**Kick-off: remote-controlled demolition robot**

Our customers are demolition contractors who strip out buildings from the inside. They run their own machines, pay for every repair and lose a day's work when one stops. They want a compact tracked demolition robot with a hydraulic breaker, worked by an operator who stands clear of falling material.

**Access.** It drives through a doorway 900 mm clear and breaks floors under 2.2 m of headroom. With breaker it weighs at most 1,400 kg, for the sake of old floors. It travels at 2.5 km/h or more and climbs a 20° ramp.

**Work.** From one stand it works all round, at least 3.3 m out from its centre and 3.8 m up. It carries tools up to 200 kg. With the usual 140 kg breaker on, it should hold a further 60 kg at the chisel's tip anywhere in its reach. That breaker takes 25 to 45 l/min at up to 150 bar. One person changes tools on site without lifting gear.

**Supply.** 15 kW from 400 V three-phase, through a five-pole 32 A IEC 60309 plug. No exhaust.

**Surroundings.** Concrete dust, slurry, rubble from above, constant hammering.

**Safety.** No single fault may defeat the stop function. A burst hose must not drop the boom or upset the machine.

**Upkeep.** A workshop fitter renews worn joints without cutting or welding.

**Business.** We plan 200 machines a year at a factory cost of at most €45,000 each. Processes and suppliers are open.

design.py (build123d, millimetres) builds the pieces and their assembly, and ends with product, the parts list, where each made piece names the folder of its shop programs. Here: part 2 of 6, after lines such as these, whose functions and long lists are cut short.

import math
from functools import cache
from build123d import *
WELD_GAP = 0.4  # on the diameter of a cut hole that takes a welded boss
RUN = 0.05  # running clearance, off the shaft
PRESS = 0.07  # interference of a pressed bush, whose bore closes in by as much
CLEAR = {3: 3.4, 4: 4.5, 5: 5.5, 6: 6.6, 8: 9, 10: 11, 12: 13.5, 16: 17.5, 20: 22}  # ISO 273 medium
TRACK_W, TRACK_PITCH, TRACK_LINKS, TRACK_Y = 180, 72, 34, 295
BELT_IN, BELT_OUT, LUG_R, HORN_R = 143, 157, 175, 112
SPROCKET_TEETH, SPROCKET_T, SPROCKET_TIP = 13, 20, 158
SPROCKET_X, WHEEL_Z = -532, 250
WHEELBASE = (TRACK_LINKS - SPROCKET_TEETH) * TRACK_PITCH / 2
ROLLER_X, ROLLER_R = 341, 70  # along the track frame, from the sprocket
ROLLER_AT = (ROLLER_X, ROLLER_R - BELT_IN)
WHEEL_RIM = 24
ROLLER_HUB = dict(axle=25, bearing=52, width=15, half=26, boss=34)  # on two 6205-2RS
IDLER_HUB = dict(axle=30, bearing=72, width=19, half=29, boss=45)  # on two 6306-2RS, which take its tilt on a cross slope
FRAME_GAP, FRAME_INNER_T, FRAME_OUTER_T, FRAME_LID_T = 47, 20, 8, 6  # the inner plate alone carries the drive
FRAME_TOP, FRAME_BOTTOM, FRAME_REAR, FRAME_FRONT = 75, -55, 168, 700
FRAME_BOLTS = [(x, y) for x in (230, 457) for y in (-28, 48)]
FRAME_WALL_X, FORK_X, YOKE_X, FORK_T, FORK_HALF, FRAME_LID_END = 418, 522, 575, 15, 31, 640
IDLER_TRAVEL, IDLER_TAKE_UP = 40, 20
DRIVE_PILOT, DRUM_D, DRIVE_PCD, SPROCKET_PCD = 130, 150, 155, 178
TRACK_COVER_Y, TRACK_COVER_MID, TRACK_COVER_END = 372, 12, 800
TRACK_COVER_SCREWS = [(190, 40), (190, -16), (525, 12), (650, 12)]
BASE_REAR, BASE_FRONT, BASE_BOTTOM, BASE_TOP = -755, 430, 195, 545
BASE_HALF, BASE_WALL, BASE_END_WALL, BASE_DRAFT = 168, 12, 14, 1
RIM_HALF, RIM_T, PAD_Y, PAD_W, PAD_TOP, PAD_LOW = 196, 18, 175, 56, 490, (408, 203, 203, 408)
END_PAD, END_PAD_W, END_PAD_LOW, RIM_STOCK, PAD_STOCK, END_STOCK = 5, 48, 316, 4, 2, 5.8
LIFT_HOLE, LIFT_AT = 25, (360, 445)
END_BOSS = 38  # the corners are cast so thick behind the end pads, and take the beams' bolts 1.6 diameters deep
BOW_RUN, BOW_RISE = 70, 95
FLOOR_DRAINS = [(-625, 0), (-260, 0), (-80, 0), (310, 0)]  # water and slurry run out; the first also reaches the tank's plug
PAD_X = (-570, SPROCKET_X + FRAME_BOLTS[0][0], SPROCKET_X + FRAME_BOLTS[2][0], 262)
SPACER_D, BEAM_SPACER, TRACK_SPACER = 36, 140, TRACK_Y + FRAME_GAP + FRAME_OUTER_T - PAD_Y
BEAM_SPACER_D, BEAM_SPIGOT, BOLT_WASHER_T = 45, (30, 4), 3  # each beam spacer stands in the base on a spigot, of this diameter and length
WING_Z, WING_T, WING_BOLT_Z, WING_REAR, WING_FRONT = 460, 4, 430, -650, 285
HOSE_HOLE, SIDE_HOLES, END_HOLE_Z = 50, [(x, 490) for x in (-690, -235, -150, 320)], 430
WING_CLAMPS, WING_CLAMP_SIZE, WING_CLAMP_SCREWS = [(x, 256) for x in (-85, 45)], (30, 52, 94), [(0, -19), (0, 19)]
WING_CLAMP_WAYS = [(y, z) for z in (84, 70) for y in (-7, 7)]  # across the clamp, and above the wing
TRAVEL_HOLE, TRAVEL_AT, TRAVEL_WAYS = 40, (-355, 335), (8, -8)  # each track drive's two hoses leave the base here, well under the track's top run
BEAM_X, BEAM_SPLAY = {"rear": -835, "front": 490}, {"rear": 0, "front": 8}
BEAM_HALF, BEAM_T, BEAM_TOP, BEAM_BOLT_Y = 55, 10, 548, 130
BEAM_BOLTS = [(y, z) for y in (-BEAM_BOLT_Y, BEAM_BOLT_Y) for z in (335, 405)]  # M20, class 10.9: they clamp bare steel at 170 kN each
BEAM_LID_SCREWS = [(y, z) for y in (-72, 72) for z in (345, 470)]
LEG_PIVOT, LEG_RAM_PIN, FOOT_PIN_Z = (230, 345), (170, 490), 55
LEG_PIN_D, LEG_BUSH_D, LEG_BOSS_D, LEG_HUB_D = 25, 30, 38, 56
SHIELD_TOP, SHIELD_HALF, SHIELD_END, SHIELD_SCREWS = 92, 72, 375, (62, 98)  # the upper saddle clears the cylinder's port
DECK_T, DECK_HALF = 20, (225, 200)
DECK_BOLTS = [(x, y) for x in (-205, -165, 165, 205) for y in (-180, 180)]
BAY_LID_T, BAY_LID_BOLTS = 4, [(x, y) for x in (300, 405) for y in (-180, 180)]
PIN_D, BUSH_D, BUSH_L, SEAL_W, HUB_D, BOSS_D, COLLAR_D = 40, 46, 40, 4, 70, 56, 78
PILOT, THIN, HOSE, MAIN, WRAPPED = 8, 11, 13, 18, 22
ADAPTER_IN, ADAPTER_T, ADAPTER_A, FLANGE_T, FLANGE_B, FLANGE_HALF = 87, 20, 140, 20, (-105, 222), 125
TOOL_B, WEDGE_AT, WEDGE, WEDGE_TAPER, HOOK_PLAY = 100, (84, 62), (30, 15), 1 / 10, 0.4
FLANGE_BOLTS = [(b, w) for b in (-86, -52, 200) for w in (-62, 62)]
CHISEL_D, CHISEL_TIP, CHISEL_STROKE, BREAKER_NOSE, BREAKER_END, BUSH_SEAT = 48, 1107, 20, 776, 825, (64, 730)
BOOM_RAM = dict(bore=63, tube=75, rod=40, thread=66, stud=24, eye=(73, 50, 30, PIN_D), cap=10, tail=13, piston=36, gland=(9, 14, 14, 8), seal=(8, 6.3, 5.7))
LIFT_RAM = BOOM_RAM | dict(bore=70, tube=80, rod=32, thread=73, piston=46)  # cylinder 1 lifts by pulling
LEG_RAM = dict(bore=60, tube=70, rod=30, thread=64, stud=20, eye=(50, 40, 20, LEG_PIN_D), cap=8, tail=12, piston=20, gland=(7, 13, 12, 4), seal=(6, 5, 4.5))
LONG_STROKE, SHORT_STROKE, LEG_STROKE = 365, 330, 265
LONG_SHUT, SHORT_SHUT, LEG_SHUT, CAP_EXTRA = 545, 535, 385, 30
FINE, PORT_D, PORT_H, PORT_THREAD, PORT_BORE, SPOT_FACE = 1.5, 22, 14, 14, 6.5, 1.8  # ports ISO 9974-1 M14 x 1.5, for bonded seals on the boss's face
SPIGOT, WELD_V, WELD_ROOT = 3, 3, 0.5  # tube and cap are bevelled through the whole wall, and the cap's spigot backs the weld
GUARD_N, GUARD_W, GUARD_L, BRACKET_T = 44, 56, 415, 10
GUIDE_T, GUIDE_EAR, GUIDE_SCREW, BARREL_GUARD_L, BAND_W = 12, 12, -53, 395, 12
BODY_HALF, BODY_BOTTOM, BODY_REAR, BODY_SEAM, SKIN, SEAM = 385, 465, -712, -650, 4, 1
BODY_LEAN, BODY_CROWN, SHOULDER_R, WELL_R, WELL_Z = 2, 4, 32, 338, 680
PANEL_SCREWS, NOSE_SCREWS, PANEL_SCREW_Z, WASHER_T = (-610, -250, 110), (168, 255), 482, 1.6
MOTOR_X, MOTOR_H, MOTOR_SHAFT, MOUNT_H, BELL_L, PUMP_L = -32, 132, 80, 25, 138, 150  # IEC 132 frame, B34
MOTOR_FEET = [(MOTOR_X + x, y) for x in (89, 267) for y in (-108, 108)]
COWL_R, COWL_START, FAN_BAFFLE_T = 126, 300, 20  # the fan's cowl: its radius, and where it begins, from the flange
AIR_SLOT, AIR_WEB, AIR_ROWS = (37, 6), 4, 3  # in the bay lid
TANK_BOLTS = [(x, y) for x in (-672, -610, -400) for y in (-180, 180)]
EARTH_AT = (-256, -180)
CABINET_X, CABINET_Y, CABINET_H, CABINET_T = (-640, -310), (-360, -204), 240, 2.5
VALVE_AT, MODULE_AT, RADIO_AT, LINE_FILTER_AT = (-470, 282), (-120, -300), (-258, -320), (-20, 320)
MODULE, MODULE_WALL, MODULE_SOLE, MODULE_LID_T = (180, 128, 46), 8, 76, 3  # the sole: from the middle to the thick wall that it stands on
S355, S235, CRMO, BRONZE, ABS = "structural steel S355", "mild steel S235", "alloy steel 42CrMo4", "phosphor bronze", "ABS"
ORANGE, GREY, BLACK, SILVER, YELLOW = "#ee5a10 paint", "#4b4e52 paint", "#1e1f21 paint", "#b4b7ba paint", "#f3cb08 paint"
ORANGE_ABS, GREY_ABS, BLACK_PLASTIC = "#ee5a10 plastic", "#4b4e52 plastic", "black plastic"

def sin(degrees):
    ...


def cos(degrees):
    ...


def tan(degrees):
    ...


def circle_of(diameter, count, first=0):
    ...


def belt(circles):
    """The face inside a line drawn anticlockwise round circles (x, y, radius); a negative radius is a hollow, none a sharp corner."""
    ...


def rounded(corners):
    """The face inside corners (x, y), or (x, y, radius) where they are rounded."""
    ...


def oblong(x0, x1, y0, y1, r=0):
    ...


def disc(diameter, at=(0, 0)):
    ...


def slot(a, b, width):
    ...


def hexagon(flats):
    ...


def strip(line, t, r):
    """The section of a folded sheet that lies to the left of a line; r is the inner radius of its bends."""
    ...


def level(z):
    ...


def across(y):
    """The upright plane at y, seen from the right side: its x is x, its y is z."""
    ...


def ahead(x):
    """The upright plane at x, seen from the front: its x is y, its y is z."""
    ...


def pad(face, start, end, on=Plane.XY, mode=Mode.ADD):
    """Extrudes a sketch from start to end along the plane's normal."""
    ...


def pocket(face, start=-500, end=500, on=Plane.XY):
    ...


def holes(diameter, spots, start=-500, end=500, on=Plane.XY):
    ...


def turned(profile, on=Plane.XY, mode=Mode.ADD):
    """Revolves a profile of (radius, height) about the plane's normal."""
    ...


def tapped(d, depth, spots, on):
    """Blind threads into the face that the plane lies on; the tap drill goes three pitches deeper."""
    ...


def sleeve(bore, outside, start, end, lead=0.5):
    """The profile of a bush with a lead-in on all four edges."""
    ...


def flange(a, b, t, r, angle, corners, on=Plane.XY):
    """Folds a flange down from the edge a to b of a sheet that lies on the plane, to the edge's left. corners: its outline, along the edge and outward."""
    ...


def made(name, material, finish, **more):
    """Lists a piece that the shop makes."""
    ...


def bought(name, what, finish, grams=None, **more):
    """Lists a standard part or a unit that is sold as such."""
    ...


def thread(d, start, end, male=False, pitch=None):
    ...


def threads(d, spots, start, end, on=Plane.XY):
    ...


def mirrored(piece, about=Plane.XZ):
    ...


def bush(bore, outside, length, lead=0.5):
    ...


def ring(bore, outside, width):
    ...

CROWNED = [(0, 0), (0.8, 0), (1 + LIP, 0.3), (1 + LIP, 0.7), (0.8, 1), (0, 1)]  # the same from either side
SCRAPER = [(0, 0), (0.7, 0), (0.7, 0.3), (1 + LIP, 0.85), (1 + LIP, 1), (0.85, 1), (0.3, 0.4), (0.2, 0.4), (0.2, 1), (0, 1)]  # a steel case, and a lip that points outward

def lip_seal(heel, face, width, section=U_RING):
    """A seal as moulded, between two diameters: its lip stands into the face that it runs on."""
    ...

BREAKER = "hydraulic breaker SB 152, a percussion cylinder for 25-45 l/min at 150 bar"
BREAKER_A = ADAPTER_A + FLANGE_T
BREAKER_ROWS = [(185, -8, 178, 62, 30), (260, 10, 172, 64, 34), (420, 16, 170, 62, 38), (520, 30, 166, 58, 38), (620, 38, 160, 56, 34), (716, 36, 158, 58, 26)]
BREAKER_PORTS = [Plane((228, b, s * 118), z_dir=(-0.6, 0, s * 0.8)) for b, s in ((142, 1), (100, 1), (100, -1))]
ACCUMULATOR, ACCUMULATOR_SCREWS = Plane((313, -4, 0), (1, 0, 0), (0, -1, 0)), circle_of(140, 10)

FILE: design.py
@bought("Breaker", BREAKER, YELLOW, 127000, threads=threads(10, ACCUMULATOR_SCREWS, 0, -16, ACCUMULATOR))
def make_breaker():
    with BuildPart() as p:
        pad(oblong(*FLANGE_B, -110, 110, 24), BREAKER_A, BREAKER_A + 25, Plane.YZ)
        loft([ahead(a) * oblong(b0, b1, -half, half, r) for a, b0, b1, half, r in BREAKER_ROWS], ruled=True)
        pad(rounded([(28, -46, 8), (52, -70, 8), (152, -70, 8), (177, -46, 8), (177, 46, 8), (152, 70, 8), (52, 70, 8), (28, 46, 8)]), 716, BREAKER_NOSE, Plane.YZ)
        pad(rounded([(185, 150), (185, 192), (440, 194, 120), (545, 160), (545, 150)]), -22, 22)  # back rib
        pad(rounded([(400, 50), (400, -14), (440, 4, 40), (640, 44), (640, 50)]), -16, 16)  # belly rib
        pad(rounded([(610, 60), (645, 12, 14), (712, 12, 14), (724, 60)]), -60, 60)  # chisel retainer housing
        pad(rounded([(268, 62, 10), (300, 40, 14), (350, 44, 14), (384, 112, 22), (322, 176, 14), (268, 166, 10)]), -86, 86)  # valve and port block
        pad(oblong(215, 262, 14, 66, 5), -70, 70)  # rating plate boss
        turned([(0, -64), (74, -64), (80, -18), (84, -10), (84, 0), (0, 0)], ACCUMULATOR)  # accumulator housing
        holes(10, ACCUMULATOR_SCREWS, -16, 0, ACCUMULATOR)
        turned([(0, 0), (24, 0), (24, 10), (0, 10)], Plane((679, 12, 0), z_dir=(0, -1, 0)))  # retainer plug
        holes(CHISEL_D + 0.2, [(TOOL_B, 0)], 560, 900, Plane.YZ)
        holes(BUSH_SEAT[0], [(TOOL_B, 0)], BUSH_SEAT[1], 900, Plane.YZ)
        pocket(oblong(TOOL_B - 30, TOOL_B + 30, -30, 30, 10), 560, 600 + CHISEL_STROKE, Plane.YZ)
        holes(CLEAR[16], FLANGE_BOLTS, 0, BREAKER_A + 25, Plane.YZ)
        for s in (-1, 1):
            holes(18, [(312, 66), (352, 112), (312, 152)], s * 83, s * 90)  # valve plugs
            holes(14, [(286, 70), (286, 150)], s * 83, s * 90)  # pilot plugs
            for key, spots in ((8, [(312, 66), (352, 112), (312, 152)]), (5, [(286, 70), (286, 150)])):
                extrude([level(s * 83) * Pos(*at) * hexagon(key) for at in spots], 5, dir=(0, 0, -s), mode=Mode.SUBTRACT)
            holes(16, [(680, 48)], s * 54, s * 70)  # retainer pin
        for port in BREAKER_PORTS:
            pad(disc(24), -80, 0, port)
    return p.part


@bought("Accumulator cover", "diaphragm accumulator for the SB 152, nitrogen at 40 bar", "steel", 4200)
def make_accumulator_cover():
    with BuildPart() as p:
        turned([(0, 0), (82, 0), (82, 22), (74, 28), (30, 31), (0, 31)])
        holes(CLEAR[10], ACCUMULATOR_SCREWS)
        holes(18, ACCUMULATOR_SCREWS, 16, 40)
        holes(16, [(0, 0)], 27, 40)
    return p.part


@bought("Chisel bush", "wear bushing for the SB 152", "steel", 1100)
def make_chisel_bush():
    r, seat = CHISEL_D / 2 + 0.1, (BUSH_SEAT[0] + PRESS) / 2
    with BuildPart() as p:
        turned([(r, BUSH_SEAT[1]), (seat - 1, BUSH_SEAT[1]), (seat, BUSH_SEAT[1] + 1), (seat, BREAKER_NOSE), (38, BREAKER_NOSE), (38, BREAKER_END - 3), (35, BREAKER_END), (r, BREAKER_END)], Plane.YZ)
    return p.part


@bought("Chisel", BREAKER, "#2c2f33 steel", 7000)
def make_chisel():
    r = CHISEL_D / 2
    with BuildPart() as p:
        turned([(0, 560), (r, 560), (r, CHISEL_TIP - 100), (2, CHISEL_TIP), (0, CHISEL_TIP)], Plane.YZ)
        pad(oblong(-29.8, 29.8, -29.8, 29.8, 10), 560, 600, Plane.YZ)  # the head that its retainer holds
    return p.part


# ---------------------------------------------------------------- cylinders: z along the axis from the base pin, the pins along y

def floor_of(ram):
    """From the base pin to the inside of the cap."""
    return ram["eye"][2] + ram["cap"] + SPIGOT


def tube_length(ram, stroke):
    return SPIGOT + ram["tail"] + ram["piston"] + stroke + sum(ram["gland"][:3])


def port_heights(ram, stroke):
    """The two ports, along the tube."""
    return WELD_V + PORT_D / 2 + 0.5, tube_length(ram, stroke) - sum(ram["gland"][1:3]) - ram["gland"][0] / 2


def eye(ram, seat):
    d, width, flat, _ = ram["eye"]
    with BuildPart() as p:
        turned(sleeve(seat, d, -width / 2, width / 2, 1))
        pocket(oblong(flat, d, -d, d))
        holes(6, [(0, 0)], 0, d, Plane.XZ)  # for a grease nipple
    return p.part


def tube(ram, stroke, base_port):
    """Honed tube H8, threaded for the gland. base_port: 1 if the base port lies opposite the gland port, else -1."""
    length, screwed = tube_length(ram, stroke), ram["gland"][2]
    bore, out, major = ram["bore"] / 2, ram["tube"] / 2, ram["thread"] / 2
    with BuildPart() as p:
        turned([(bore, 0), (bore + WELD_ROOT, 0), (out, WELD_V), (out, length), (major, length), (major, length - screwed - 1), (bore, length - screwed - 4)])
        for side, z in zip((base_port, -1), port_heights(ram, stroke)):
            holes(PORT_BORE, [(0, z)], 0, side * 50, Plane.YZ)
            holes(PORT_D + WELD_GAP, [(0, z)], side * (out - SPOT_FACE), side * 50, Plane.YZ)  # seats the port's boss
    return p.part


def tube_thread(ram, stroke):
    return [thread(ram["thread"], (0, 0, tube_length(ram, stroke)), (0, 0, tube_length(ram, stroke) - ram["gland"][2]), pitch=FINE)]


def end_cap(ram, extra=0):
    out, bore = ram["tube"] / 2, ram["bore"] / 2 - 0.1
    with BuildPart() as p:
        turned([(0, -ram["cap"] - extra), (out - 1, -ram["cap"] - extra), (out, 1 - ram["cap"] - extra), (out, -WELD_V), (ram["bore"] / 2 + WELD_ROOT, 0), (bore, 0),
                (bore, SPIGOT - 0.5), (bore - 0.5, SPIGOT), (0, SPIGOT)])
    return p.part


ROD_GUIDE, WIPER = (3, 9.7), (10, 7)  # their housings: added to the rod's diameter, and width
GUIDE_LAND, O_RING, BACK_UP = 3, 3, 1.4  # between the guide ring and the rod's seal; the O-ring's cord, and its back-up ring's width


def rod_seal_at(ram):
    return sum(ram["gland"]) - WIPER[1] - 5 - ram["seal"][1]


def rod_guide_at(ram):
    """It lies in the oil, as far from the piston's guide ring as the seal lets it."""
    return rod_seal_at(ram) - GUIDE_LAND - ROD_GUIDE[1]


def spanner_holes(d, deep, pcd, face):
    """Two blind holes for a pin spanner."""
    for at in circle_of(pcd, 2, 90):
        turned([(0, 0), (d / 2, 0), (d / 2, -deep), (0, -deep - d / 2 / tan(59))], face.shift_origin(face.from_local_coords(at)), Mode.SUBTRACT)


def gland(ram):
    nose, spigot, screwed, collar = ram["gland"]
    rod, bore, major, out = ram["rod"] / 2 + 0.15, ram["bore"] / 2 - RUN, ram["thread"] / 2, ram["tube"] / 2
    seat, top = nose + spigot + screwed, sum(ram["gland"])
    with BuildPart() as p:
        turned([(rod, 0), (bore - 4, 0), (bore - 4, nose), (bore - 1, nose), (bore, nose + 1), (bore, nose + spigot), (major, nose + spigot + major - bore), (major, seat - 3), (bore, seat - 3),
                (bore, seat), (out, seat), (out, top - 1), (out - 1, top), (rod, top)])
        pocket(disc(ram["tube"]) - disc(ram["bore"] - 1.6 * O_RING), nose + 2, nose + 6 + BACK_UP)
        for (more, width), start in ((ROD_GUIDE, rod_guide_at(ram)), (ram["seal"][:2], rod_seal_at(ram))):
            pocket(disc(ram["rod"] + more), start, start + width)
        pocket(disc(ram["rod"] + WIPER[0]), top - WIPER[1], top)
        spanner_holes(4.5, 3, (ram["tube"] + ram["rod"] + WIPER[0]) / 2, level(top))
    return p.part


def gland_thread(ram):
    nose, spigot, screwed, _ = ram["gland"]
    return [thread(ram["thread"], (0, 0, nose + spigot), (0, 0, nose + spigot + screwed - 3), True, FINE)]


PISTON_SEAL, GUIDE_RING = (9, 6, 11), (3, 6, 3)  # off the bore's diameter, width, and where it starts
PISTON_PIN, PISTON_PIN_IN = 6, 7  # a pin spanner's holes beside the nut: as deep as wide, and so far inside the bore
STUD_RING, STUD_UNDERCUT = 2, 1.2  # the cord of the O-ring that seals the piston to its rod, and the depth of the undercut that it lies in


def piston(ram):
    stud, top = ram["stud"] / 2, ram["piston"]
    seat = stud - STUD_UNDERCUT + 0.8 * STUD_RING
    with BuildPart() as p:
        turned(sleeve(ram["stud"], ram["bore"] - 0.4, 0, top, 0.5)[:5] + [(seat + 0.3, top), (seat, top - 0.3), (seat, top - 3), (stud, top - 3 - seat + stud), (stud, 0.5)])
        for less, width, start in (PISTON_SEAL, GUIDE_RING):
            pocket(disc(ram["tube"]) - disc(ram["bore"] - less), start, start + width)
        spanner_holes(PISTON_PIN, PISTON_PIN, ram["bore"] - 2 * PISTON_PIN_IN, -Plane.XY)
    return p.part


def piston_thread(ram):
    return [thread(ram["stud"], (0, 0, 0), (0, 0, ram["piston"] - 3.5), pitch=FINE)]


def piston_seal(ram):
    return lip_seal(ram["bore"] - PISTON_SEAL[0], ram["bore"], PISTON_SEAL[1], CROWNED)


def rod_seal(ram):
    return lip_seal(ram["rod"] + ram["seal"][0], ram["rod"], ram["seal"][2])


def rod_guide(ram):
    return ring(ram["rod"] + RUN, ram["rod"] + ROD_GUIDE[0], ROD_GUIDE[1] - 0.2)


def back_up_ring(ram):
    return ring(ram["bore"] - 1.6 * O_RING, ram["bore"], BACK_UP)


def wiper(ram):
    return lip_seal(ram["rod"] + WIPER[0] + 0.15, ram["rod"], WIPER[1], SCRAPER)  # its case is 0.15 tight in the gland


def rod_length(ram, shut):
    return shut - ram["eye"][2] - floor_of(ram)


def rod(ram, shut):
    """Its square end is friction-welded to the flat of its eye, over the whole section."""
    shoulder, stud, r = ram["tail"] + ram["piston"], ram["stud"] / 2, ram["rod"] / 2
    with BuildPart() as p:
        turned([(0, 0), (stud - 1, 0), (stud, 1), (stud, shoulder - 3), (stud - STUD_UNDERCUT, shoulder - 3), (stud - STUD_UNDERCUT, shoulder), (r - 1, shoulder), (r, shoulder + 3), (r, rod_length(ram, shut)), (0, rod_length(ram, shut))])
    return p.part


def rod_thread(ram):
    return [thread(ram["stud"], (0, 0, 0), (0, 0, ram["tail"] + ram["piston"] - 3), True, FINE)]


def o_ring(outside, cord):
    """An O-ring that is squeezed by a fifth between its groove and a bore."""
    with BuildPart() as p:
        Torus(outside / 2 - 0.4 * cord, cord / 2)
    return p.part


def stud_ring(ram):
    return o_ring(ram["stud"] - 2 * STUD_UNDERCUT + 1.6 * STUD_RING, STUD_RING)


def piston_nut(ram, flats):
    with BuildPart() as p:
        pad(hexagon(flats) - disc(ram["stud"]), 0, ram["stud"] / 2)
    return p.part


@made("Boom eye", S355, SILVER)
def make_boom_eye():
    return eye(BOOM_RAM, BUSH_D)


@made("Long barrel", S355, SILVER, threads=tube_thread(BOOM_RAM, LONG_STROKE))
def make_long_barrel():
    return tube(BOOM_RAM, LONG_STROKE, -1)  # both ports face arm 1, so the lower burst valve slews inside the turret's well


@made("Short barrel", S355, SILVER, threads=tube_thread(BOOM_RAM, SHORT_STROKE))
def make_short_barrel():
    return tube(BOOM_RAM, SHORT_STROKE, -1)


@made("Boom end cap", S355, SILVER)
def make_boom_end_cap():
    return end_cap(BOOM_RAM)


@made("Deep end cap", S355, SILVER)
def make_deep_end_cap():
    return end_cap(LIFT_RAM, CAP_EXTRA)


@made("Boom gland", "ductile iron", "steel", threads=gland_thread(BOOM_RAM))
def make_boom_gland():
    return gland(BOOM_RAM)


@made("Boom piston", "steel C45", "steel", threads=piston_thread(BOOM_RAM))
def make_boom_piston():
    return piston(BOOM_RAM)


@made("Long rod", S355, "chrome", threads=rod_thread(BOOM_RAM))
def make_long_rod():
    return rod(BOOM_RAM, LONG_SHUT)


@made("Short rod", S355, "chrome", threads=rod_thread(BOOM_RAM))
def make_short_rod():
    return rod(BOOM_RAM, SHORT_SHUT)


@bought("Boom piston nut", "thin nut ISO 8675 M24 x 1.5", "steel", 60, threads=[thread(24, (0, 0, 0), (0, 0, 12), pitch=FINE)])
def make_boom_piston_nut():
    return piston_nut(BOOM_RAM, 36)


@bought("Boom piston seal", "double-acting compact piston seal 63 x 54 x 6, NBR, 400 bar", "black rubber", 6, material="rubber NBR")
def make_boom_piston_seal():
    return piston_seal(BOOM_RAM)


@bought("Boom guide ring", "split guide ring 63 x 60 x 6, PTFE", "white plastic", 4, material="PTFE", flexible=True)
def make_boom_guide_ring():
    return ring(BOOM_RAM["bore"] - GUIDE_RING[0], BOOM_RAM["bore"] - RUN, GUIDE_RING[1])


@bought("Boom rod seal", "U-cup rod seal 40 x 48 x 5.7, polyurethane 93 Shore A, for hydraulic oil at 400 bar", "#2f6fb0 plastic", 4, material="TPU")
def make_boom_rod_seal():
    return rod_seal(BOOM_RAM)


@bought("Boom rod guide", "split guide ring 40 x 43 x 9.5, fabric-reinforced phenolic", "#6b4a2b plastic", 4, material="phenolic laminate", flexible=True)
def make_boom_rod_guide():
    return rod_guide(BOOM_RAM)


@bought("Boom back-up ring", "split back-up ring 58.2 x 63 x 1.4, PTFE, 400 bar", "white plastic", 1, material="PTFE", flexible=True)
def make_boom_back_up_ring():
    return back_up_ring(BOOM_RAM)


@bought("Boom wiper", "steel-cased press-in wiper 40 x 50 x 7, NBR", "black rubber", 12, material="rubber NBR")
def make_boom_wiper():
    return wiper(BOOM_RAM)


@bought("Boom O-ring", "ORING 57.6x3", "black rubber", material="rubber NBR")
def make_boom_o_ring():
    return o_ring(BOOM_RAM["bore"], O_RING)


@bought("Boom stud ring", "ORING 21.2x2", "black rubber", material="rubber NBR")
def make_boom_stud_ring():
    return stud_ring(BOOM_RAM)


@made("Lift barrel", S355, SILVER, threads=tube_thread(LIFT_RAM, LONG_STROKE))
def make_lift_barrel():
    return tube(LIFT_RAM, LONG_STROKE, 1)


@made("Lift piston", "steel C45", "steel", threads=piston_thread(LIFT_RAM))
def make_lift_piston():
    return piston(LIFT_RAM)


@bought("Lift piston seal", "double-acting compact piston seal 70 x 61 x 6, NBR, 400 bar", "black rubber", 7, material="rubber NBR")
def make_lift_piston_seal():
    return piston_seal(LIFT_RAM)


@bought("Lift guide ring", "split guide ring 70 x 67 x 6, PTFE", "white plastic", 4, material="PTFE", flexible=True)
def make_lift_guide_ring():
    return ring(LIFT_RAM["bore"] - GUIDE_RING[0], LIFT_RAM["bore"] - RUN, GUIDE_RING[1])

@bought("Lift O-ring", "ORING 64.6x3", "black rubber", material="rubber NBR")
def make_lift_o_ring():
    return o_ring(LIFT_RAM["bore"], O_RING)


@made("Lift rod", CRMO, "chrome", threads=rod_thread(LIFT_RAM))
def make_lift_rod():
    return rod(LIFT_RAM, LONG_SHUT)


@made("Lift gland", "ductile iron", "steel", threads=gland_thread(LIFT_RAM))
def make_lift_gland():
    return gland(LIFT_RAM)


@bought("Lift rod seal", "U-cup rod seal 32 x 40 x 5.7, polyurethane 93 Shore A, for hydraulic oil at 400 bar", "#2f6fb0 plastic", 3, material="TPU")
def make_lift_rod_seal():
    return rod_seal(LIFT_RAM)


@bought("Lift rod guide", "split guide ring 32 x 35 x 9.5, fabric-reinforced phenolic", "#6b4a2b plastic", 3, material="phenolic laminate", flexible=True)
def make_lift_rod_guide():
    return rod_guide(LIFT_RAM)


@bought("Lift back-up ring", "split back-up ring 65.2 x 70 x 1.4, PTFE, 400 bar", "white plastic", 1, material="PTFE", flexible=True)
def make_lift_back_up_ring():
    return back_up_ring(LIFT_RAM)


@bought("Lift wiper", "steel-cased press-in wiper 32 x 42 x 7, NBR", "black rubber", 10, material="rubber NBR")
def make_lift_wiper():
    return wiper(LIFT_RAM)


@made("Leg eye", S355, GREY)
def make_leg_eye():
    return eye(LEG_RAM, LEG_BUSH_D)


@made("Leg barrel", S355, GREY, threads=tube_thread(LEG_RAM, LEG_STROKE))
def make_leg_barrel():
    return tube(LEG_RAM, LEG_STROKE, -1)


@made("Leg end cap", S355, GREY)
def make_leg_end_cap():
    return end_cap(LEG_RAM)


@made("Leg gland", "ductile iron", "steel", threads=gland_thread(LEG_RAM))
def make_leg_gland():
    return gland(LEG_RAM)


@made("Leg piston", "steel C45", "steel", threads=piston_thread(LEG_RAM))
def make_leg_piston():
    return piston(LEG_RAM)


@made("Leg rod", S355, "chrome", threads=rod_thread(LEG_RAM))
def make_leg_rod():
    return rod(LEG_RAM, LEG_SHUT)


@bought("Leg piston seal", "double-acting compact piston seal 60 x 51 x 6, NBR, 400 bar", "black rubber", 6, material="rubber NBR")
def make_leg_piston_seal():
    return piston_seal(LEG_RAM)


@bought("Leg guide ring", "split guide ring 60 x 57 x 6, PTFE", "white plastic", 4, material="PTFE", flexible=True)
def make_leg_guide_ring():
    return ring(LEG_RAM["bore"] - GUIDE_RING[0], LEG_RAM["bore"] - RUN, GUIDE_RING[1])


@bought("Leg rod seal", "U-cup rod seal 30 x 36 x 4.5, polyurethane 93 Shore A, for hydraulic oil at 400 bar", "#2f6fb0 plastic", 3, material="TPU")
def make_leg_rod_seal():
    return rod_seal(LEG_RAM)


@bought("Leg rod guide", "split guide ring 30 x 33 x 9.5, fabric-reinforced phenolic", "#6b4a2b plastic", 3, material="phenolic laminate", flexible=True)
def make_leg_rod_guide():
    return rod_guide(LEG_RAM)


@bought("Leg back-up ring", "split back-up ring 55.2 x 60 x 1.4, PTFE, 400 bar", "white plastic", 1, material="PTFE", flexible=True)
def make_leg_back_up_ring():
    return back_up_ring(LEG_RAM)


@bought("Leg wiper", "steel-cased press-in wiper 30 x 40 x 7, NBR", "black rubber", 9, material="rubber NBR")
def make_leg_wiper():
    return wiper(LEG_RAM)


@bought("Leg O-ring", "ORING 54.6x3", "black rubber", material="rubber NBR")
def make_leg_o_ring():
    return o_ring(LEG_RAM["bore"], O_RING)


@bought("Leg stud ring", "ORING 17.2x2", "black rubber", material="rubber NBR")
def make_leg_stud_ring():
    return stud_ring(LEG_RAM)


@bought("Leg piston nut", "thin nut ISO 8675 M20 x 1.5", "steel", 35, threads=[thread(20, (0, 0, 0), (0, 0, 10), pitch=FINE)])
def make_leg_piston_nut():
    return piston_nut(LEG_RAM, 30)


@made("Port boss", S355, SILVER, threads=[thread(PORT_THREAD, (0, 0, PORT_H), (0, 0, 0), pitch=FINE)])
def make_port_boss():
    return bush(PORT_THREAD, PORT_D, PORT_H)


ELBOW_H, ELBOW_L = 10, 46  # of its hose end: over the boss, and along the barrel
STUD_L = 12
PORT_STUD = [thread(PORT_THREAD, (0, 0, 0), (0, 0, -STUD_L), True, FINE)]


def oil_way():
    holes(PORT_BORE, [(0, 0)], -STUD_L, ELBOW_H + 4)
    holes(PORT_BORE - 0.2, [(0, ELBOW_H)], 0, ELBOW_L, Plane.YZ)


@bought("Hose elbow", "banjo fitting M14 x 1.5 with bonded seals and crimped hose end DN6", "zinc steel", 90, threads=PORT_STUD)
def make_hose_elbow():
    with BuildPart() as p:
        turned([(0, -STUD_L), (PORT_THREAD / 2, -STUD_L), (PORT_THREAD / 2, 0), (10, 0), (10, 17), (8, 19), (0, 19)])
        turned([(0, 0), (5, 0), (5, 18), (8, 20), (8, ELBOW_L), (0, ELBOW_L)], Plane.YZ.shift_origin((0, 0, ELBOW_H)))
        oil_way()
    return p.part


@bought("Burst valve", "banjo-mounted hose-burst valve M14 x 1.5, 350 bar, with bonded seals and hose end DN6", "zinc steel", 260, threads=PORT_STUD)
def make_burst_valve():
    with BuildPart() as p:
        turned([(0, -STUD_L), (PORT_THREAD / 2, -STUD_L), (PORT_THREAD / 2, 0), (0, 0)])
        pad(oblong(-11, 26, -14, 14, 3), 0, 19)
        turned([(0, 0), (8, 0), (8, ELBOW_L), (0, ELBOW_L)], Plane.YZ.shift_origin((0, 0, ELBOW_H)))
        oil_way()
    return p.part


BRACKET_Z, BRACKET_SCREWS = -BOOM_RAM["eye"][2] - BRACKET_T / 2, (-16, 16)  # from the rod's pin
SADDLE_Z, SADDLE_SCREWS, SADDLE_T, SADDLE_SEAT, U_BOLT_END = 78, (-22, 22), 12, 36, 46  # the last two from the axis: its nuts' seat, and its U-bolt's tips


@made("Rod bracket", S355, GREY)
def make_rod_bracket():
    with BuildPart() as p:
        pad(belt([(0, 0, 25), (GUARD_N, -25), (GUARD_N, 25)]), 0, BRACKET_T)
        holes(BOOM_RAM["rod"] + WELD_GAP, [(0, 0)])
        tapped(6, 14, [(y, BRACKET_T / 2) for y in BRACKET_SCREWS], ahead(GUARD_N))
    return p.part


@made("Rod guard", S355, GREY)
def make_rod_guard():
    half = GUARD_W / 2 - 1  # it slides in its guide with 1 mm a side
    with BuildPart() as p:
        pad(rounded([(-half, -GUARD_L - 30, 8), (half, -GUARD_L - 30, 8), (half, -50), (24, -42), (24, -24, 4), (-24, -24, 4), (-24, -42), (-half, -50)]), 0, 5)
        holes(CLEAR[6], [(y, BRACKET_Z) for y in BRACKET_SCREWS])
    return p.part


@made("Guard guide", S355, GREY)
def make_guard_guide():
    """A slit collar: it is clamped on, since a weld here would pull the honed tube out of round."""
    radius = BOOM_RAM["tube"] / 2
    with BuildPart() as p:
        pad(belt([(0, 0, 45), (GUARD_N + 8, -30, 6), (GUARD_N + 8, 30, 6)]), 0, GUIDE_T)
        pad(oblong(GUIDE_SCREW - 9, -radius, -GUIDE_EAR, GUIDE_EAR, 2), 0, GUIDE_T)
        holes(2 * radius + 0.2, [(0, 0)])
        pocket(oblong(20, GUARD_N + 6, -GUARD_W / 2, GUARD_W / 2))
        pocket(oblong(-100, 0, -1, 1))
        holes(CLEAR[6], [(GUIDE_SCREW, GUIDE_T / 2)], 0, GUIDE_EAR, Plane.XZ)
        holes(6, [(GUIDE_SCREW, GUIDE_T / 2)], -GUIDE_EAR, 0, Plane.XZ)
    return p.part


@made("Barrel guard", S355, GREY)
def make_barrel_guard():
    with BuildPart() as p:
        pad(rounded([(-GUARD_W / 2, -BARREL_GUARD_L, 6), (GUARD_W / 2, -BARREL_GUARD_L, 6), (GUARD_W / 2, 0), (-GUARD_W / 2, 0)]), 0, 5)
    return p.part


@bought("Guard band", "stainless band clip 12 x 0.8 with buckle", "steel", 22, flexible=True)
def make_guard_band():
    radius = BOOM_RAM["tube"] / 2
    band = lambda t: belt([(0, 0, radius + t), (radius + 5, -GUARD_W / 2, t), (radius + 5, GUARD_W / 2, t)])
    with BuildPart() as p:
        pad(band(0.8) + oblong(-radius - 3, -radius, -8, 8) - band(0), 0, BAND_W)
    return p.part


def u_bolt_legs(ram):
    return [(s * (ram["tube"] + 6) / 2, 0) for s in (-1, 1)]


def saddle(ram, top, screws):
    """A U-bolt clamps it on, since a weld over the piston's path would pull the honed tube out of round."""
    with BuildPart() as p:
        pad(oblong(ram["tube"] / 4, SADDLE_SEAT, -ram["tube"] / 2 - 9, ram["tube"] / 2 + 9, 2), -SADDLE_T / 2, SADDLE_T / 2)
        pad(oblong(ram["tube"] / 4, top, screws[0] - 8, screws[1] + 8), -SADDLE_T / 2, SADDLE_T / 2)
        holes(ram["tube"] + 0.2, [(0, 0)])
        holes(CLEAR[6], u_bolt_legs(ram), on=Plane.YZ)
        tapped(6, 12, [(y, 0) for y in screws], ahead(top))
    return p.part


def u_bolt_threads(ram):
    return [thread(6, (U_BOLT_END - 20, *at), (U_BOLT_END, *at), True) for at in u_bolt_legs(ram)]


@bought("Boom U-bolt", "flat U-bolt 10 x 2.5 with M6 ends, for a 75 mm tube", "zinc steel", 48, threads=u_bolt_threads(BOOM_RAM))
def make_boom_u_bolt():
    """It is flat, to pass between the tube and arm 3's sides."""
    r, shank = BOOM_RAM["tube"] / 2, BOOM_RAM["tube"] / 4 - 1
    with BuildPart() as p:
        pad((disc(2 * r + 5) & oblong(-r - 5, 0, -r - 5, r + 5)) + oblong(0, shank, -r - 2.5, r + 2.5) - disc(2 * r) - oblong(0, shank, -r, r), -5, 5)
        extrude([ahead(shank) * disc(6, at) for at in u_bolt_legs(BOOM_RAM)], U_BOLT_END - shank, dir=(1, 0, 0))
    return p.part


@bought("Leg U-bolt", "round U-bolt M6 for a 70 mm tube", "zinc steel", 46, threads=u_bolt_threads(LEG_RAM))
def make_leg_u_bolt():
    legs = u_bolt_legs(LEG_RAM)
    with BuildPart() as p:
        revolve(Plane.YZ * disc(6, legs[1]), Axis.Z, 180)
        extrude([Plane.YZ * disc(6, at) for at in legs], U_BOLT_END, dir=(1, 0, 0))
    return p.part


@made("Boom saddle", S355, SILVER)
def make_boom_saddle():
    return saddle(BOOM_RAM, GUARD_N + 8, SADDLE_SCREWS)


LEG_SADDLE_SCREWS = (-18, 18)


@made("Leg saddle", S355, GREY)
def make_leg_saddle():
    return saddle(LEG_RAM, SHIELD_TOP - 3, LEG_SADDLE_SCREWS)


# ---------------------------------------------------------------- track units: x forward from the sprocket, y up, z across from the track's middle

def track_links():
    """Where each link lies: its origin on the line through the wheel centres, y outward."""
    half = SPROCKET_TEETH * TRACK_PITCH / 2
    for k in range(2 * TRACK_LINKS):  # every other place is a window between two links
        run = (k * TRACK_PITCH / 2 + half / 2) % (TRACK_LINKS * TRACK_PITCH)
        front, run = divmod(run, half + WHEELBASE)
        along = max(run - half, 0)
        yield Pos(WHEELBASE - along if front else along, 0) * Rot(0, 0, 180 * (front + min(run / half, 1)))


@bought("Track", "rubber track 180 x 72 x 34 with steel cores", "black rubber", 29000, material="rubber NR")
def make_track():
    links, half = list(track_links()), TRACK_W / 2
    lug = rounded([(-23, BELT_OUT - 4), (23, BELT_OUT - 4), (9, LUG_R, 6), (-9, LUG_R, 6)])
    horn = rounded([(-13, BELT_IN + 2), (-6, HORN_R, 4), (6, HORN_R, 4), (13, BELT_IN + 2)])
    with BuildPart() as p:
        pad(slot((0, 0), (WHEELBASE, 0), 2 * BELT_OUT) - slot((0, 0), (WHEELBASE, 0), 2 * BELT_IN), -half, half)
        extrude([at * lug for at in links[::2]], half - 3, both=True)
        extrude([at * Pos(0, 0, z) * horn for at in links[::2] for z in (-30, 14)], 16, dir=(0, 0, 1))
        extrude([at * oblong(-20, 20, BELT_IN - 6, LUG_R + 2) for at in links[1::2]], 13, both=True, mode=Mode.SUBTRACT)
    return p.part


@made("Sprocket", "wear steel 450 HB", GREY)
def make_sprocket():
    step = 360 / SPROCKET_TEETH
    with BuildPart() as p:
        pad(disc(2 * BELT_IN - 0.2), 0, SPROCKET_T)
        extrude([Rot(0, 0, k * step) * rounded([(BELT_IN - 6, -17), (SPROCKET_TIP, -7, 5), (SPROCKET_TIP, 7, 5), (BELT_IN - 6, 17)]) for k in range(SPROCKET_TEETH)], SPROCKET_T, dir=(0, 0, 1))
        holes(DRUM_D + 0.6, [(0, 0)])
        holes(CLEAR[10], circle_of(SPROCKET_PCD, 6))
    return p.part


WHEEL_DRIVE = "hydraulic travel motor with planetary gearbox and spring brake, 700 Nm"


@bought("Wheel drive case", WHEEL_DRIVE, BLACK, 9000, threads=threads(10, circle_of(DRIVE_PCD, 6), -FRAME_GAP, 14 - FRAME_GAP))
def make_wheel_drive_case():
    with BuildPart() as p:
        turned([(0, -112), (52, -112), (56, -106), (56, -68), (DRIVE_PILOT / 2, -66), (DRIVE_PILOT / 2, -FRAME_GAP), (88, -FRAME_GAP), (88, 14 - FRAME_GAP), (50, 14 - FRAME_GAP), (50, 30), (0, 30)])
        holes(10, circle_of(DRIVE_PCD, 6))
    return p.part


@bought("Wheel drive drum", WHEEL_DRIVE, "#34363a paint", 8000, threads=threads(10, circle_of(SPROCKET_PCD, 6), -SPROCKET_T / 2, -SPROCKET_T / 2 - 14))
def make_wheel_drive_drum():
    seat, r = -SPROCKET_T / 2, DRUM_D / 2
    with BuildPart() as p:
        turned([(50.1, 14.1 - FRAME_GAP), (r, 14.1 - FRAME_GAP), (r, seat - 14), (100, seat - 14), (100, seat), (r, seat), (r, 74), (r - 3, 77), (r - 9, 77), (r - 9, 73), (0, 73), (0, 30.1), (50.1, 30.1)])
        holes(10, circle_of(SPROCKET_PCD, 6))
        pad(Rot(0, 0, 60) * oblong(-38, 38, -2, 32, 3), 73, 74)  # rating plate
        holes(14, circle_of(100, 2, 20), 69, 80)  # oil plugs
    return p.part


RIM_FACE = WHEEL_RIM / 2
IDLER_WEB = [(IDLER_HUB["boss"], IDLER_HUB["half"]), (IDLER_HUB["boss"] + 10, RIM_FACE - 5, 5), (BELT_IN - 20, RIM_FACE - 5, 5), (BELT_IN - 14, RIM_FACE)]


def bearing_seat(hub):
    r, face = (hub["bearing"] - 0.014) / 2, hub["half"]  # M7, since the outer ring turns
    return [(r - 3.5, face - hub["width"]), (r, face - hub["width"]), (r, face - 0.5), (r + 0.5, face)]


def tread(radius):
    return [(radius - 2, RIM_FACE), (radius, RIM_FACE - 2)]


def symmetric(half):
    """Revolves the upper half of a profile together with its mirror image."""
    with BuildPart() as p:
        turned(half + [(r, -z, *more) for r, z, *more in half[::-1]])
    return p.part


@made("Idler", "ductile iron", GREY)
def make_idler():
    return symmetric(bearing_seat(IDLER_HUB) + IDLER_WEB + tread(BELT_IN))  # runs between the track's horns


@made("Roller", "steel C45", GREY)
def make_roller():
    return symmetric(bearing_seat(ROLLER_HUB) + [(ROLLER_HUB["boss"], ROLLER_HUB["half"]), (ROLLER_HUB["boss"] + 4, RIM_FACE)] + tread(ROLLER_R))


def axle(hub, half):
    r, shoulder = hub["axle"] / 2, hub["half"] - hub["width"]
    with BuildPart() as p:
        add(symmetric([(r + 3, shoulder), (r, shoulder), (r, half - 0.5), (r - 0.5, half), (0, half)]))
        for end in (level(half), -level(-half)):
            tapped(12, 20, [(0, 0)], end)
    return p.part


@made("Idler axle", "steel C45", "steel")
def make_idler_axle():
    return axle(IDLER_HUB, FORK_HALF)


@made("Roller axle", "steel C45", "steel")
def make_roller_axle():
    return axle(ROLLER_HUB, FRAME_GAP)


@made("Idler collar", S355, "zinc steel")
def make_idler_collar():
    with BuildPart() as p:
        pad(disc(40) - disc(IDLER_HUB["axle"] + 0.3), 0, FORK_HALF - IDLER_HUB["half"])
    return p.part


@made("Roller collar", "steel C45", "zinc steel")
def make_roller_collar():
    return bush(ROLLER_HUB["axle"] + 0.2, 32, FRAME_GAP - ROLLER_HUB["half"])


ROLLER_BEARING, IDLER_BEARING = "sealed ball bearing 6205-2RS, 25 x 52 x 15", "sealed ball bearing 6306-2RS, 30 x 72 x 19"


@bought("Bearing inner ring", ROLLER_BEARING, "steel", 45)
def make_bearing_inner_ring():
    return ring(ROLLER_HUB["axle"], 33.6, ROLLER_HUB["width"])


@bought("Bearing outer ring", ROLLER_BEARING, "steel", 85)
def make_bearing_outer_ring():
    return ring(34.2, ROLLER_HUB["bearing"], ROLLER_HUB["width"])


@bought("Idler inner ring", IDLER_BEARING, "steel", 120)
def make_idler_inner_ring():
    return ring(IDLER_HUB["axle"], 44.6, IDLER_HUB["width"])


@bought("Idler outer ring", IDLER_BEARING, "steel", 230)
def make_idler_outer_ring():
    return ring(45.2, IDLER_HUB["bearing"], IDLER_HUB["width"])


def roller_ear():
    return [(ROLLER_X - 75, FRAME_BOTTOM - 20, -20), (*ROLLER_AT, 46), (ROLLER_X + 75, FRAME_BOTTOM - 20, -20)]


@made("Track frame inner", S355, GREY)
def make_track_frame_inner():
    with BuildPart() as p:
        pad(belt([(0, 0, 98), (150, FRAME_BOTTOM - 60, -60), *roller_ear(), (FRAME_FRONT - 10, FRAME_BOTTOM + 10, 10), (FRAME_FRONT - 10, FRAME_TOP - 10, 10), (130, FRAME_TOP + 60, -60)]), 0, FRAME_INNER_T)
        holes(DRIVE_PILOT + 0.4, [(0, 0)])
        holes(CLEAR[10], circle_of(DRIVE_PCD, 6))
        holes(SPACER_D + WELD_GAP, FRAME_BOLTS)
        holes(CLEAR[12], [ROLLER_AT])
    return p.part


@made("Track frame outer", S355, GREY)
def make_track_frame_outer():
    with BuildPart() as p:
        pad(belt([(FRAME_REAR + 6, FRAME_BOTTOM + 6, 6), *roller_ear(), (FRAME_FRONT - 10, FRAME_BOTTOM + 10, 10), (FRAME_FRONT - 10, FRAME_TOP - 10, 10), (FRAME_REAR + 6, FRAME_TOP - 6, 6)]), 0, FRAME_OUTER_T)
        holes(SPACER_D + WELD_GAP, FRAME_BOLTS)
        holes(CLEAR[12], [ROLLER_AT])
        pocket(oblong(330, FRAME_WALL_X - 6, -14, 38, 12))  # reaches the tensioner's grease valve
    return p.part


def frame_lid(start):
    """Its two prongs guide the idler's fork, and the idler's rim goes back between them."""
    rim = WHEELBASE - IDLER_TRAVEL - BELT_IN
    with BuildPart() as p:
        pad(oblong(start, FRAME_LID_END, -FRAME_GAP, FRAME_GAP), 0, FRAME_LID_T)
        pocket(oblong(rim, WHEELBASE, -RIM_FACE - 4, RIM_FACE + 4, 4))
    return p.part


@made("Track frame top", S355, GREY)
def make_track_frame_top():
    return frame_lid(FRAME_REAR + 4)


@made("Track frame sole", S355, GREY)
def make_track_frame_sole():
    return frame_lid(FRAME_WALL_X)


FORK_LOW, FORK_HIGH = FRAME_BOTTOM + FRAME_LID_T, FRAME_TOP - FRAME_LID_T
TENSIONER_Y, FRAME_WALL_T = (FORK_LOW + FORK_HIGH) / 2, 10


@made("Track frame wall", S355, GREY)
def make_track_frame_wall():
    with BuildPart() as p:
        pad(oblong(FORK_LOW, FORK_HIGH, -FRAME_GAP, FRAME_GAP), 0, FRAME_WALL_T)
        holes(CLEAR[16], [(TENSIONER_Y, 0)])
    return p.part


@made("Idler fork blade", S355, GREY)
def make_idler_fork_blade():
    with BuildPart() as p:
        pad(belt([(FORK_X + 4, FORK_LOW + 4.5, 4), (620, FORK_LOW + 20.5, 20), (WHEELBASE, 0, 30), (620, FORK_HIGH - 20.5, 20), (FORK_X + 4, FORK_HIGH - 4.5, 4)]), 0, FORK_T)
        holes(CLEAR[12], [(WHEELBASE, 0)])
    return p.part


@made("Idler fork yoke", S355, GREY)
def make_idler_fork_yoke():
    with BuildPart() as p:
        pad(oblong(FORK_LOW + 8, FORK_HIGH - 8, -FORK_HALF, FORK_HALF), 0, FORK_T)
        holes(16, [(TENSIONER_Y, 0)])
    return p.part


TENSIONER_L = YOKE_X - FRAME_WALL_X - FRAME_WALL_T
TENSIONER_BODY = TENSIONER_L - IDLER_TRAVEL - 5


@bought("Track tensioner", f"grease cylinder with recoil spring and M16 studs, bore 30, stroke {IDLER_TRAVEL + IDLER_TAKE_UP}: "
        f"{TENSIONER_L - IDLER_TRAVEL} to {TENSIONER_L + IDLER_TAKE_UP} between its shoulders", "zinc steel", 1100,
        threads=[thread(16, (0, 0, 0), (0, 0, -26), True), thread(16, (0, 0, TENSIONER_L), (0, 0, TENSIONER_L + FORK_T), True)])
def make_track_tensioner():
    with BuildPart() as p:
        turned([(0, -26), (8, -26), (8, 0), (19, 0), (19, TENSIONER_BODY), (14, TENSIONER_BODY), (14, TENSIONER_L), (8, TENSIONER_L), (8, TENSIONER_L + FORK_T), (0, TENSIONER_L + FORK_T)])
    return p.part


@bought("Nut M16", "ISO4032 M16", "zinc steel")
def make_nut_m16():
    with BuildPart() as p:
        pad(hexagon(24), 0, 14.8)
        holes(16, [(0, 0)])
    return p.part


@made("Track spacer", S355, GREY)
def make_track_spacer():
    return bush(18, SPACER_D, TRACK_SPACER)


TRACK_COVER_W, TRACK_COVER_T = TRACK_COVER_Y - TRACK_Y - 3, 3  # its inner face, from the track's middle
TRACK_COVER_HOLES = [(x, y - TRACK_COVER_MID) for x, y in TRACK_COVER_SCREWS]


COVER_POST_L = TRACK_COVER_W - FRAME_GAP - FRAME_OUTER_T


@made("Cover post", S355, GREY, threads=threads(8, [(0, 0)], COVER_POST_L, 0))
def make_cover_post():
    with BuildPart() as p:
        turned([(4, 0), (9.5, 0), (10, 0.5), (10, COVER_POST_L - 0.5), (9.5, COVER_POST_L), (4, COVER_POST_L)])
    return p.part


@made("Track cover", S235, GREY)
def make_track_cover():
    length = TRACK_COVER_END - FRAME_REAR
    with BuildPart() as p:
        pad(oblong(FRAME_REAR, TRACK_COVER_END, -41, 41), 0, TRACK_COVER_T)
        flange((FRAME_REAR, 41), (TRACK_COVER_END, 41), TRACK_COVER_T, 4, 28, [(0, 0), (length, 0), (length - 22, 28), (0, 28)])
        flange((TRACK_COVER_END, -41), (FRAME_REAR, -41), TRACK_COVER_T, 4, 28, [(0, 0), (length, 0), (length, 28), (22, 28)])
        holes(CLEAR[8], TRACK_COVER_HOLES)
        pocket(oblong(320, 480, -24, 24, 12))
    return p.part


@made("Track hatch", S235, GREY)
def make_track_hatch():
    with BuildPart() as p:
        pad(oblong(FRAME_REAR + 4, 542, -40, 40, 6), 0, 2)
        holes(CLEAR[8], TRACK_COVER_HOLES[:3])
    return p.part


# ---------------------------------------------------------------- base

def drafted(x0, x1, y0, y1, radius, top, low):
    """A block with these sizes at the rim, which narrows downward."""
    grown = (top - BASE_TOP) * tan(BASE_DRAFT)
    extrude(level(top) * oblong(x0 - grown, x1 + grown, y0 - grown, y1 + grown, radius and radius + grown), low - top, taper=BASE_DRAFT)


def tub(wall, end_wall, top):
    """The base's outer shape; with walls, the room inside it."""
    floor, bow = BASE_BOTTOM + wall, BOW_RUN + wall / 2
    rise = floor + bow * BOW_RISE / BOW_RUN
    with BuildPart() as p:
        drafted(BASE_REAR + END_PAD + end_wall, BASE_FRONT - END_PAD - end_wall, wall - BASE_HALF, BASE_HALF - wall, 0, top, floor)
        for end, s in ((BASE_REAR, 1), (BASE_FRONT, -1)):
            pocket(rounded([(end, floor), (end + s * bow, floor), (end, rise)]), on=Plane.XZ)
        fillet([e for e in p.edges() if e.center().Z < top - 1], 6 if wall else 10)
        for end in (BASE_REAR, BASE_FRONT) if wall else ():
            for s in (-1, 1):
                pocket(oblong(end - END_BOSS, end + END_BOSS, s * (BEAM_BOLT_Y - END_PAD_W / 2), s * RIM_HALF, 8), 0, top)
    return p.part


def base_outside():
    """The base's casting before it is cored out, with stock on its rim and pads."""
    top = BASE_TOP + RIM_STOCK
    with BuildPart() as p:
        add(tub(0, 0, top))
        drafted(BASE_REAR + END_PAD, BASE_FRONT - END_PAD, -RIM_HALF, RIM_HALF, 6, top, BASE_TOP - RIM_T)
        for x, low in zip(PAD_X, PAD_LOW):
            half = PAD_Y + PAD_STOCK + (BASE_TOP - low) * tan(BASE_DRAFT)
            drafted(x - PAD_W / 2, x + PAD_W / 2, -half, half, 0, top, low)
        for y in (BEAM_BOLT_Y, -BEAM_BOLT_Y):
            drafted(BASE_REAR - END_STOCK, BASE_FRONT + END_STOCK, y - END_PAD_W / 2, y + END_PAD_W / 2, 0, top, END_PAD_LOW)
    return p.part


TRACK_BOLTS = [(SPROCKET_X + x, WHEEL_Z + y) for x, y in FRAME_BOLTS]
WING_BOLTS = [(x, WING_BOLT_Z) for x in PAD_X]


@made("Base", "cast steel", GREY)
def make_base():
    with BuildPart() as p:
        add(base_outside())
        add(tub(BASE_WALL, BASE_END_WALL, BASE_TOP + 10), mode=Mode.SUBTRACT)
        pad(oblong(BASE_REAR, BASE_FRONT, -300, 300), 0, BASE_TOP, mode=Mode.INTERSECT)
        for s in (-1, 1):  # the pads are milled to below the rim
            extrude([across(s * PAD_Y) * oblong(x - PAD_W / 2 - 4, x + PAD_W / 2 + 4, 0, PAD_TOP) for x in PAD_X], 20, dir=(0, s, 0), mode=Mode.SUBTRACT)
        holes(12, DECK_BOLTS, BASE_TOP - RIM_T - 1, BASE_TOP)
        holes(8, [*TANK_BOLTS, *BAY_LID_BOLTS, EARTH_AT], BASE_TOP - RIM_T - 1, BASE_TOP)
        holes(CLEAR[10], MOTOR_FEET, 0, BASE_BOTTOM + BASE_WALL + 1)
        holes(HOSE_HOLE, FLOOR_DRAINS, 0, BASE_BOTTOM + BASE_WALL + 1)
        holes(16, TRACK_BOLTS, on=Plane.XZ)
        holes(10, WING_BOLTS, on=Plane.XZ)
        holes(HOSE_HOLE, SIDE_HOLES, on=Plane.XZ)
        holes(TRAVEL_HOLE, [TRAVEL_AT], on=Plane.XZ)
        holes(LIFT_HOLE, [LIFT_AT], on=Plane.XZ)
        holes(20, BEAM_BOLTS, -900, 900, Plane.YZ)
        for end in (BASE_REAR, BASE_FRONT):
            holes(BEAM_SPIGOT[0], BEAM_BOLTS, end - BEAM_SPIGOT[1] - 0.5, end + BEAM_SPIGOT[1] + 0.5, Plane.YZ)
        holes(HOSE_HOLE, [(0, END_HOLE_Z)], -900, 900, Plane.YZ)
    return p.part


TRAVEL_WALL = BASE_HALF - (BASE_TOP - TRAVEL_AT[1]) * tan(BASE_DRAFT)  # the wall's outer face


@bought("Hose bushing", "split rubber bushing for a 40 mm hole in a 12 mm wall, which grips two hoses of 13", "black rubber", 22, material="rubber NBR")
def make_hose_bushing():
    r, outer, inner = TRAVEL_HOLE / 2 + 0.2, 0.5, -BASE_WALL - 0.5
    with BuildPart() as p:
        turned([(0, inner - 4), (r - 1, inner - 4), (r + 1, inner), (r, inner), (r, outer), (r + 3, outer), (r + 3, outer + 3), (0, outer + 3)])
        holes(HOSE, [(0, z) for z in TRAVEL_WAYS])
    return p.part


@made("Bay lid", S235, GREY)
def make_bay_lid():
    """It shuts the base ahead of the deck. Ahead of the fan's baffle it is a grille, through which the motor draws its air."""
    (long, wide), first = AIR_SLOT, MOTOR_X + COWL_START + FAN_BAFFLE_T + 2
    rows, side = [first + k * (long + AIR_WEB) for k in range(AIR_ROWS)], BASE_HALF - BASE_WALL - wide
    with BuildPart() as p:
        pad(oblong(DECK_HALF[0] + 1, BASE_FRONT - END_PAD, -RIM_HALF, RIM_HALF, 6), 0, BAY_LID_T)
        holes(CLEAR[8], BAY_LID_BOLTS)
        extrude([slot((x + wide / 2, y), (x + long - wide / 2, y), wide) for x in rows for y in range(-side, side + 1, wide + AIR_WEB)], BAY_LID_T, dir=(0, 0, 1), mode=Mode.SUBTRACT)
    return p.part

SIDE_PLANE = Plane((0, -BODY_HALF, BODY_BOTTOM), (1, 0, 0), (0, -cos(BODY_LEAN), sin(BODY_LEAN)))  # the right flank's outer face
CABINET_SCREWS = [(x, y) for x in (CABINET_X[0] + 30, CABINET_X[1] - 30) for y in (CABINET_Y[0] + 25, CABINET_Y[1] - 60)]
MODULE_FEET, VALVE_FEET = [(x, MODULE[2] / 2) for x in (-50, 50)], [(x, y) for x in (-166, 166) for y in (-28, 28)]
VALVE_SCREWS = [(VALVE_AT[0] + x, VALVE_AT[1] + y) for x, y in VALVE_FEET]
WING_CLAMP_HOLES = [(at[0] + x, at[1] + y) for at in WING_CLAMPS for x, y in WING_CLAMP_SCREWS]
FLANK_SCREWS = [(x, PANEL_SCREW_Z - BODY_BOTTOM) for x in PANEL_SCREWS + NOSE_SCREWS]


def wing():
    """The right deck over the track: bolted to the base's pads, and turned up behind the side panels."""
    edge = lambda z: -BODY_HALF + (SKIN + (z - BODY_BOTTOM) * sin(BODY_LEAN)) / cos(BODY_LEAN)
    low = WING_Z - WING_T
    with BuildPart() as p:
        pad(strip([(edge(498), 498), (edge(low), low), (-PAD_Y - WING_T, low), (-PAD_Y - WING_T, WING_BOLT_Z - 16)], WING_T, WING_T), WING_REAR, WING_FRONT, Plane.YZ)
        holes(CLEAR[10], WING_BOLTS, PAD_Y - 1, PAD_Y + 10, Plane.XZ)
        holes(CLEAR[6], FLANK_SCREWS, -10, 0, SIDE_PLANE)
    return p.part


@made("Right wing", S235, GREY)
def make_right_wing():
    with BuildPart() as p:
        add(wing())
        holes(CLEAR[6], CABINET_SCREWS)
        holes(CLEAR[6], [(MODULE_AT[0] - x, MODULE_AT[1] - y) for x, y in MODULE_FEET] + [(RADIO_AT[0], RADIO_AT[1] + y) for y in (-22, 22)])
    return p.part


@made("Left wing", S235, GREY)
def make_left_wing():
    with BuildPart() as p:
        add(mirrored(wing()))
        holes(CLEAR[8], VALVE_SCREWS)
        holes(CLEAR[8], [(LINE_FILTER_AT[0] + x, LINE_FILTER_AT[1]) for x in (-22, 22)])
        holes(CLEAR[6], WING_CLAMP_HOLES)
    return p.part


@bought("Wing clamp", "stacked multi-line hose clamp on spacer blocks, PP, for four hoses of 11", BLACK_PLASTIC, 90)
def make_wing_clamp():
    long, wide, high = WING_CLAMP_SIZE
    with BuildPart() as p:
        pad(oblong(-long / 2, long / 2, -wide / 2, wide / 2, 4), 0, high)
        holes(CLEAR[6], WING_CLAMP_SCREWS)
        holes(THIN, WING_CLAMP_WAYS, on=Plane.YZ)
    return p.part


# ---------------------------------------------------------------- outriggers: a beam's x points away from the machine

def beam_halves(splay):
    """The planes in which a beam's two legs swing: x outward, y up."""
    return [Plane((0, 0, 0), (sin(splay), s * cos(splay), 0), (s * cos(splay), -sin(splay), 0)) for s in (1, -1)]


def beam_sheet(splay, face, t, low, high, half):
    apex = face / cos(splay)
    line = [(apex + half * sin(splay), half * cos(splay)), (apex, 0), (apex + half * sin(splay), -half * cos(splay))]
    pad(strip(line, t, 2.5 * BEAM_T) if splay else oblong(face, face + t, -half, half), low, high)


def beam_cheek(splay, face):
    middle = face + BEAM_T / 2
    outline = belt([(0, 303), (*LEG_PIVOT, 42), (*LEG_RAM_PIN, 40), (98, 518, -16), (76, BEAM_TOP - 6, 6), (0, BEAM_TOP)])
    with BuildPart() as p:
        beam_sheet(splay, face, BEAM_T, 303, BEAM_TOP, 300)
        for half in beam_halves(splay):
            pocket(oblong(40, 400, 200, 600) - outline, -70, 70, half)
            pocket(oblong(-25, 52, 368, 456, 14) - oblong(-30, -9, 300, 500), -70, 70, half)
            holes(LEG_HUB_D + WELD_GAP, [LEG_PIVOT], -70, 70, half)
            holes(LEG_BOSS_D + WELD_GAP, [LEG_RAM_PIN], -70, 70, half)
            holes(BEAM_SPACER_D + max(WELD_GAP, splay / 3.6), [((y + middle * sin(splay)) / cos(splay), z) for y, z in BEAM_BOLTS if y > 0], -70, 70, half)
            if face > 0:
                holes(8, [at for at in BEAM_LID_SCREWS if at[0] > 0], -70, 70, half)
    return p.part


def beam_lid(splay):
    with BuildPart() as p:
        beam_sheet(splay, BEAM_HALF, 3, 328, 488, 90 - BEAM_HALF * tan(splay))
        for half in beam_halves(splay):
            holes(CLEAR[8], [at for at in BEAM_LID_SCREWS if at[0] > 0], -70, 70, half)
    return p.part


@made("Rear beam inner", S355, GREY)
def make_rear_beam_inner():
    return beam_cheek(BEAM_SPLAY["rear"], -BEAM_HALF)


@made("Rear beam outer", S355, GREY)
def make_rear_beam_outer():
    return beam_cheek(BEAM_SPLAY["rear"], BEAM_HALF - BEAM_T)


@made("Rear beam lid", S235, GREY)
def make_rear_beam_lid():
    return beam_lid(BEAM_SPLAY["rear"])


@made("Front beam inner", S355, GREY)
def make_front_beam_inner():
    return beam_cheek(BEAM_SPLAY["front"], -BEAM_HALF)


@made("Front beam outer", S355, GREY)
def make_front_beam_outer():
    return beam_cheek(BEAM_SPLAY["front"], BEAM_HALF - BEAM_T)


@made("Front beam lid", S235, GREY)
def make_front_beam_lid():
    return beam_lid(BEAM_SPLAY["front"])


@made("Beam cap", S355, GREY)
def make_beam_cap():
    with BuildPart() as p:
        pad(oblong(-64, 66, -86, 86, 10), 0, 8)
    return p.part


@made("Beam spacer", S355, GREY)
def make_beam_spacer():
    """A beam's four spigots and shoulders are milled in one set-up after welding, to the pattern of the base's seats."""
    bore, r, spigot, long = CLEAR[20] / 2, BEAM_SPACER_D / 2, BEAM_SPIGOT[0] / 2 - 0.1, BEAM_SPIGOT[1]
    with BuildPart() as p:
        turned([(bore + 0.3, -long), (spigot - 1, -long), (spigot, 1 - long), (spigot, 0), (r - 0.5, 0), (r, 0.5), (r, BEAM_SPACER - 1), (r - 1, BEAM_SPACER),
                (bore + 0.3, BEAM_SPACER), (bore, BEAM_SPACER - 0.3), (bore, 0.3 - long)])
    return p.part


# The washers under the bolts of the beams and the track frames are hardened to 300 HV
@bought("Washer M20", "ISO7089 M20", "zinc steel")
def make_washer_m20():
    return ring(21, 37, BOLT_WASHER_T)


@bought("Washer M16", "ISO7089 M16", "zinc steel")
def make_washer_m16():
    return ring(17, 30, BOLT_WASHER_T)


@made("Beam hub", S355, GREY)
def make_beam_hub():
    with BuildPart() as p:
        add(bush(LEG_BUSH_D, LEG_HUB_D, 2 * BEAM_HALF, 1))
        holes(6, [(0, BEAM_HALF)], 0, LEG_HUB_D, Plane.XZ)  # for a grease nipple
    return p.part


LEG_EYE_HALF, LEG_BUSH_L = LEG_RAM["eye"][1] / 2 + 1, 36


@made("Beam boss", S355, GREY)
def make_beam_boss():
    return bush(LEG_PIN_D, LEG_BOSS_D, BEAM_HALF - LEG_EYE_HALF)
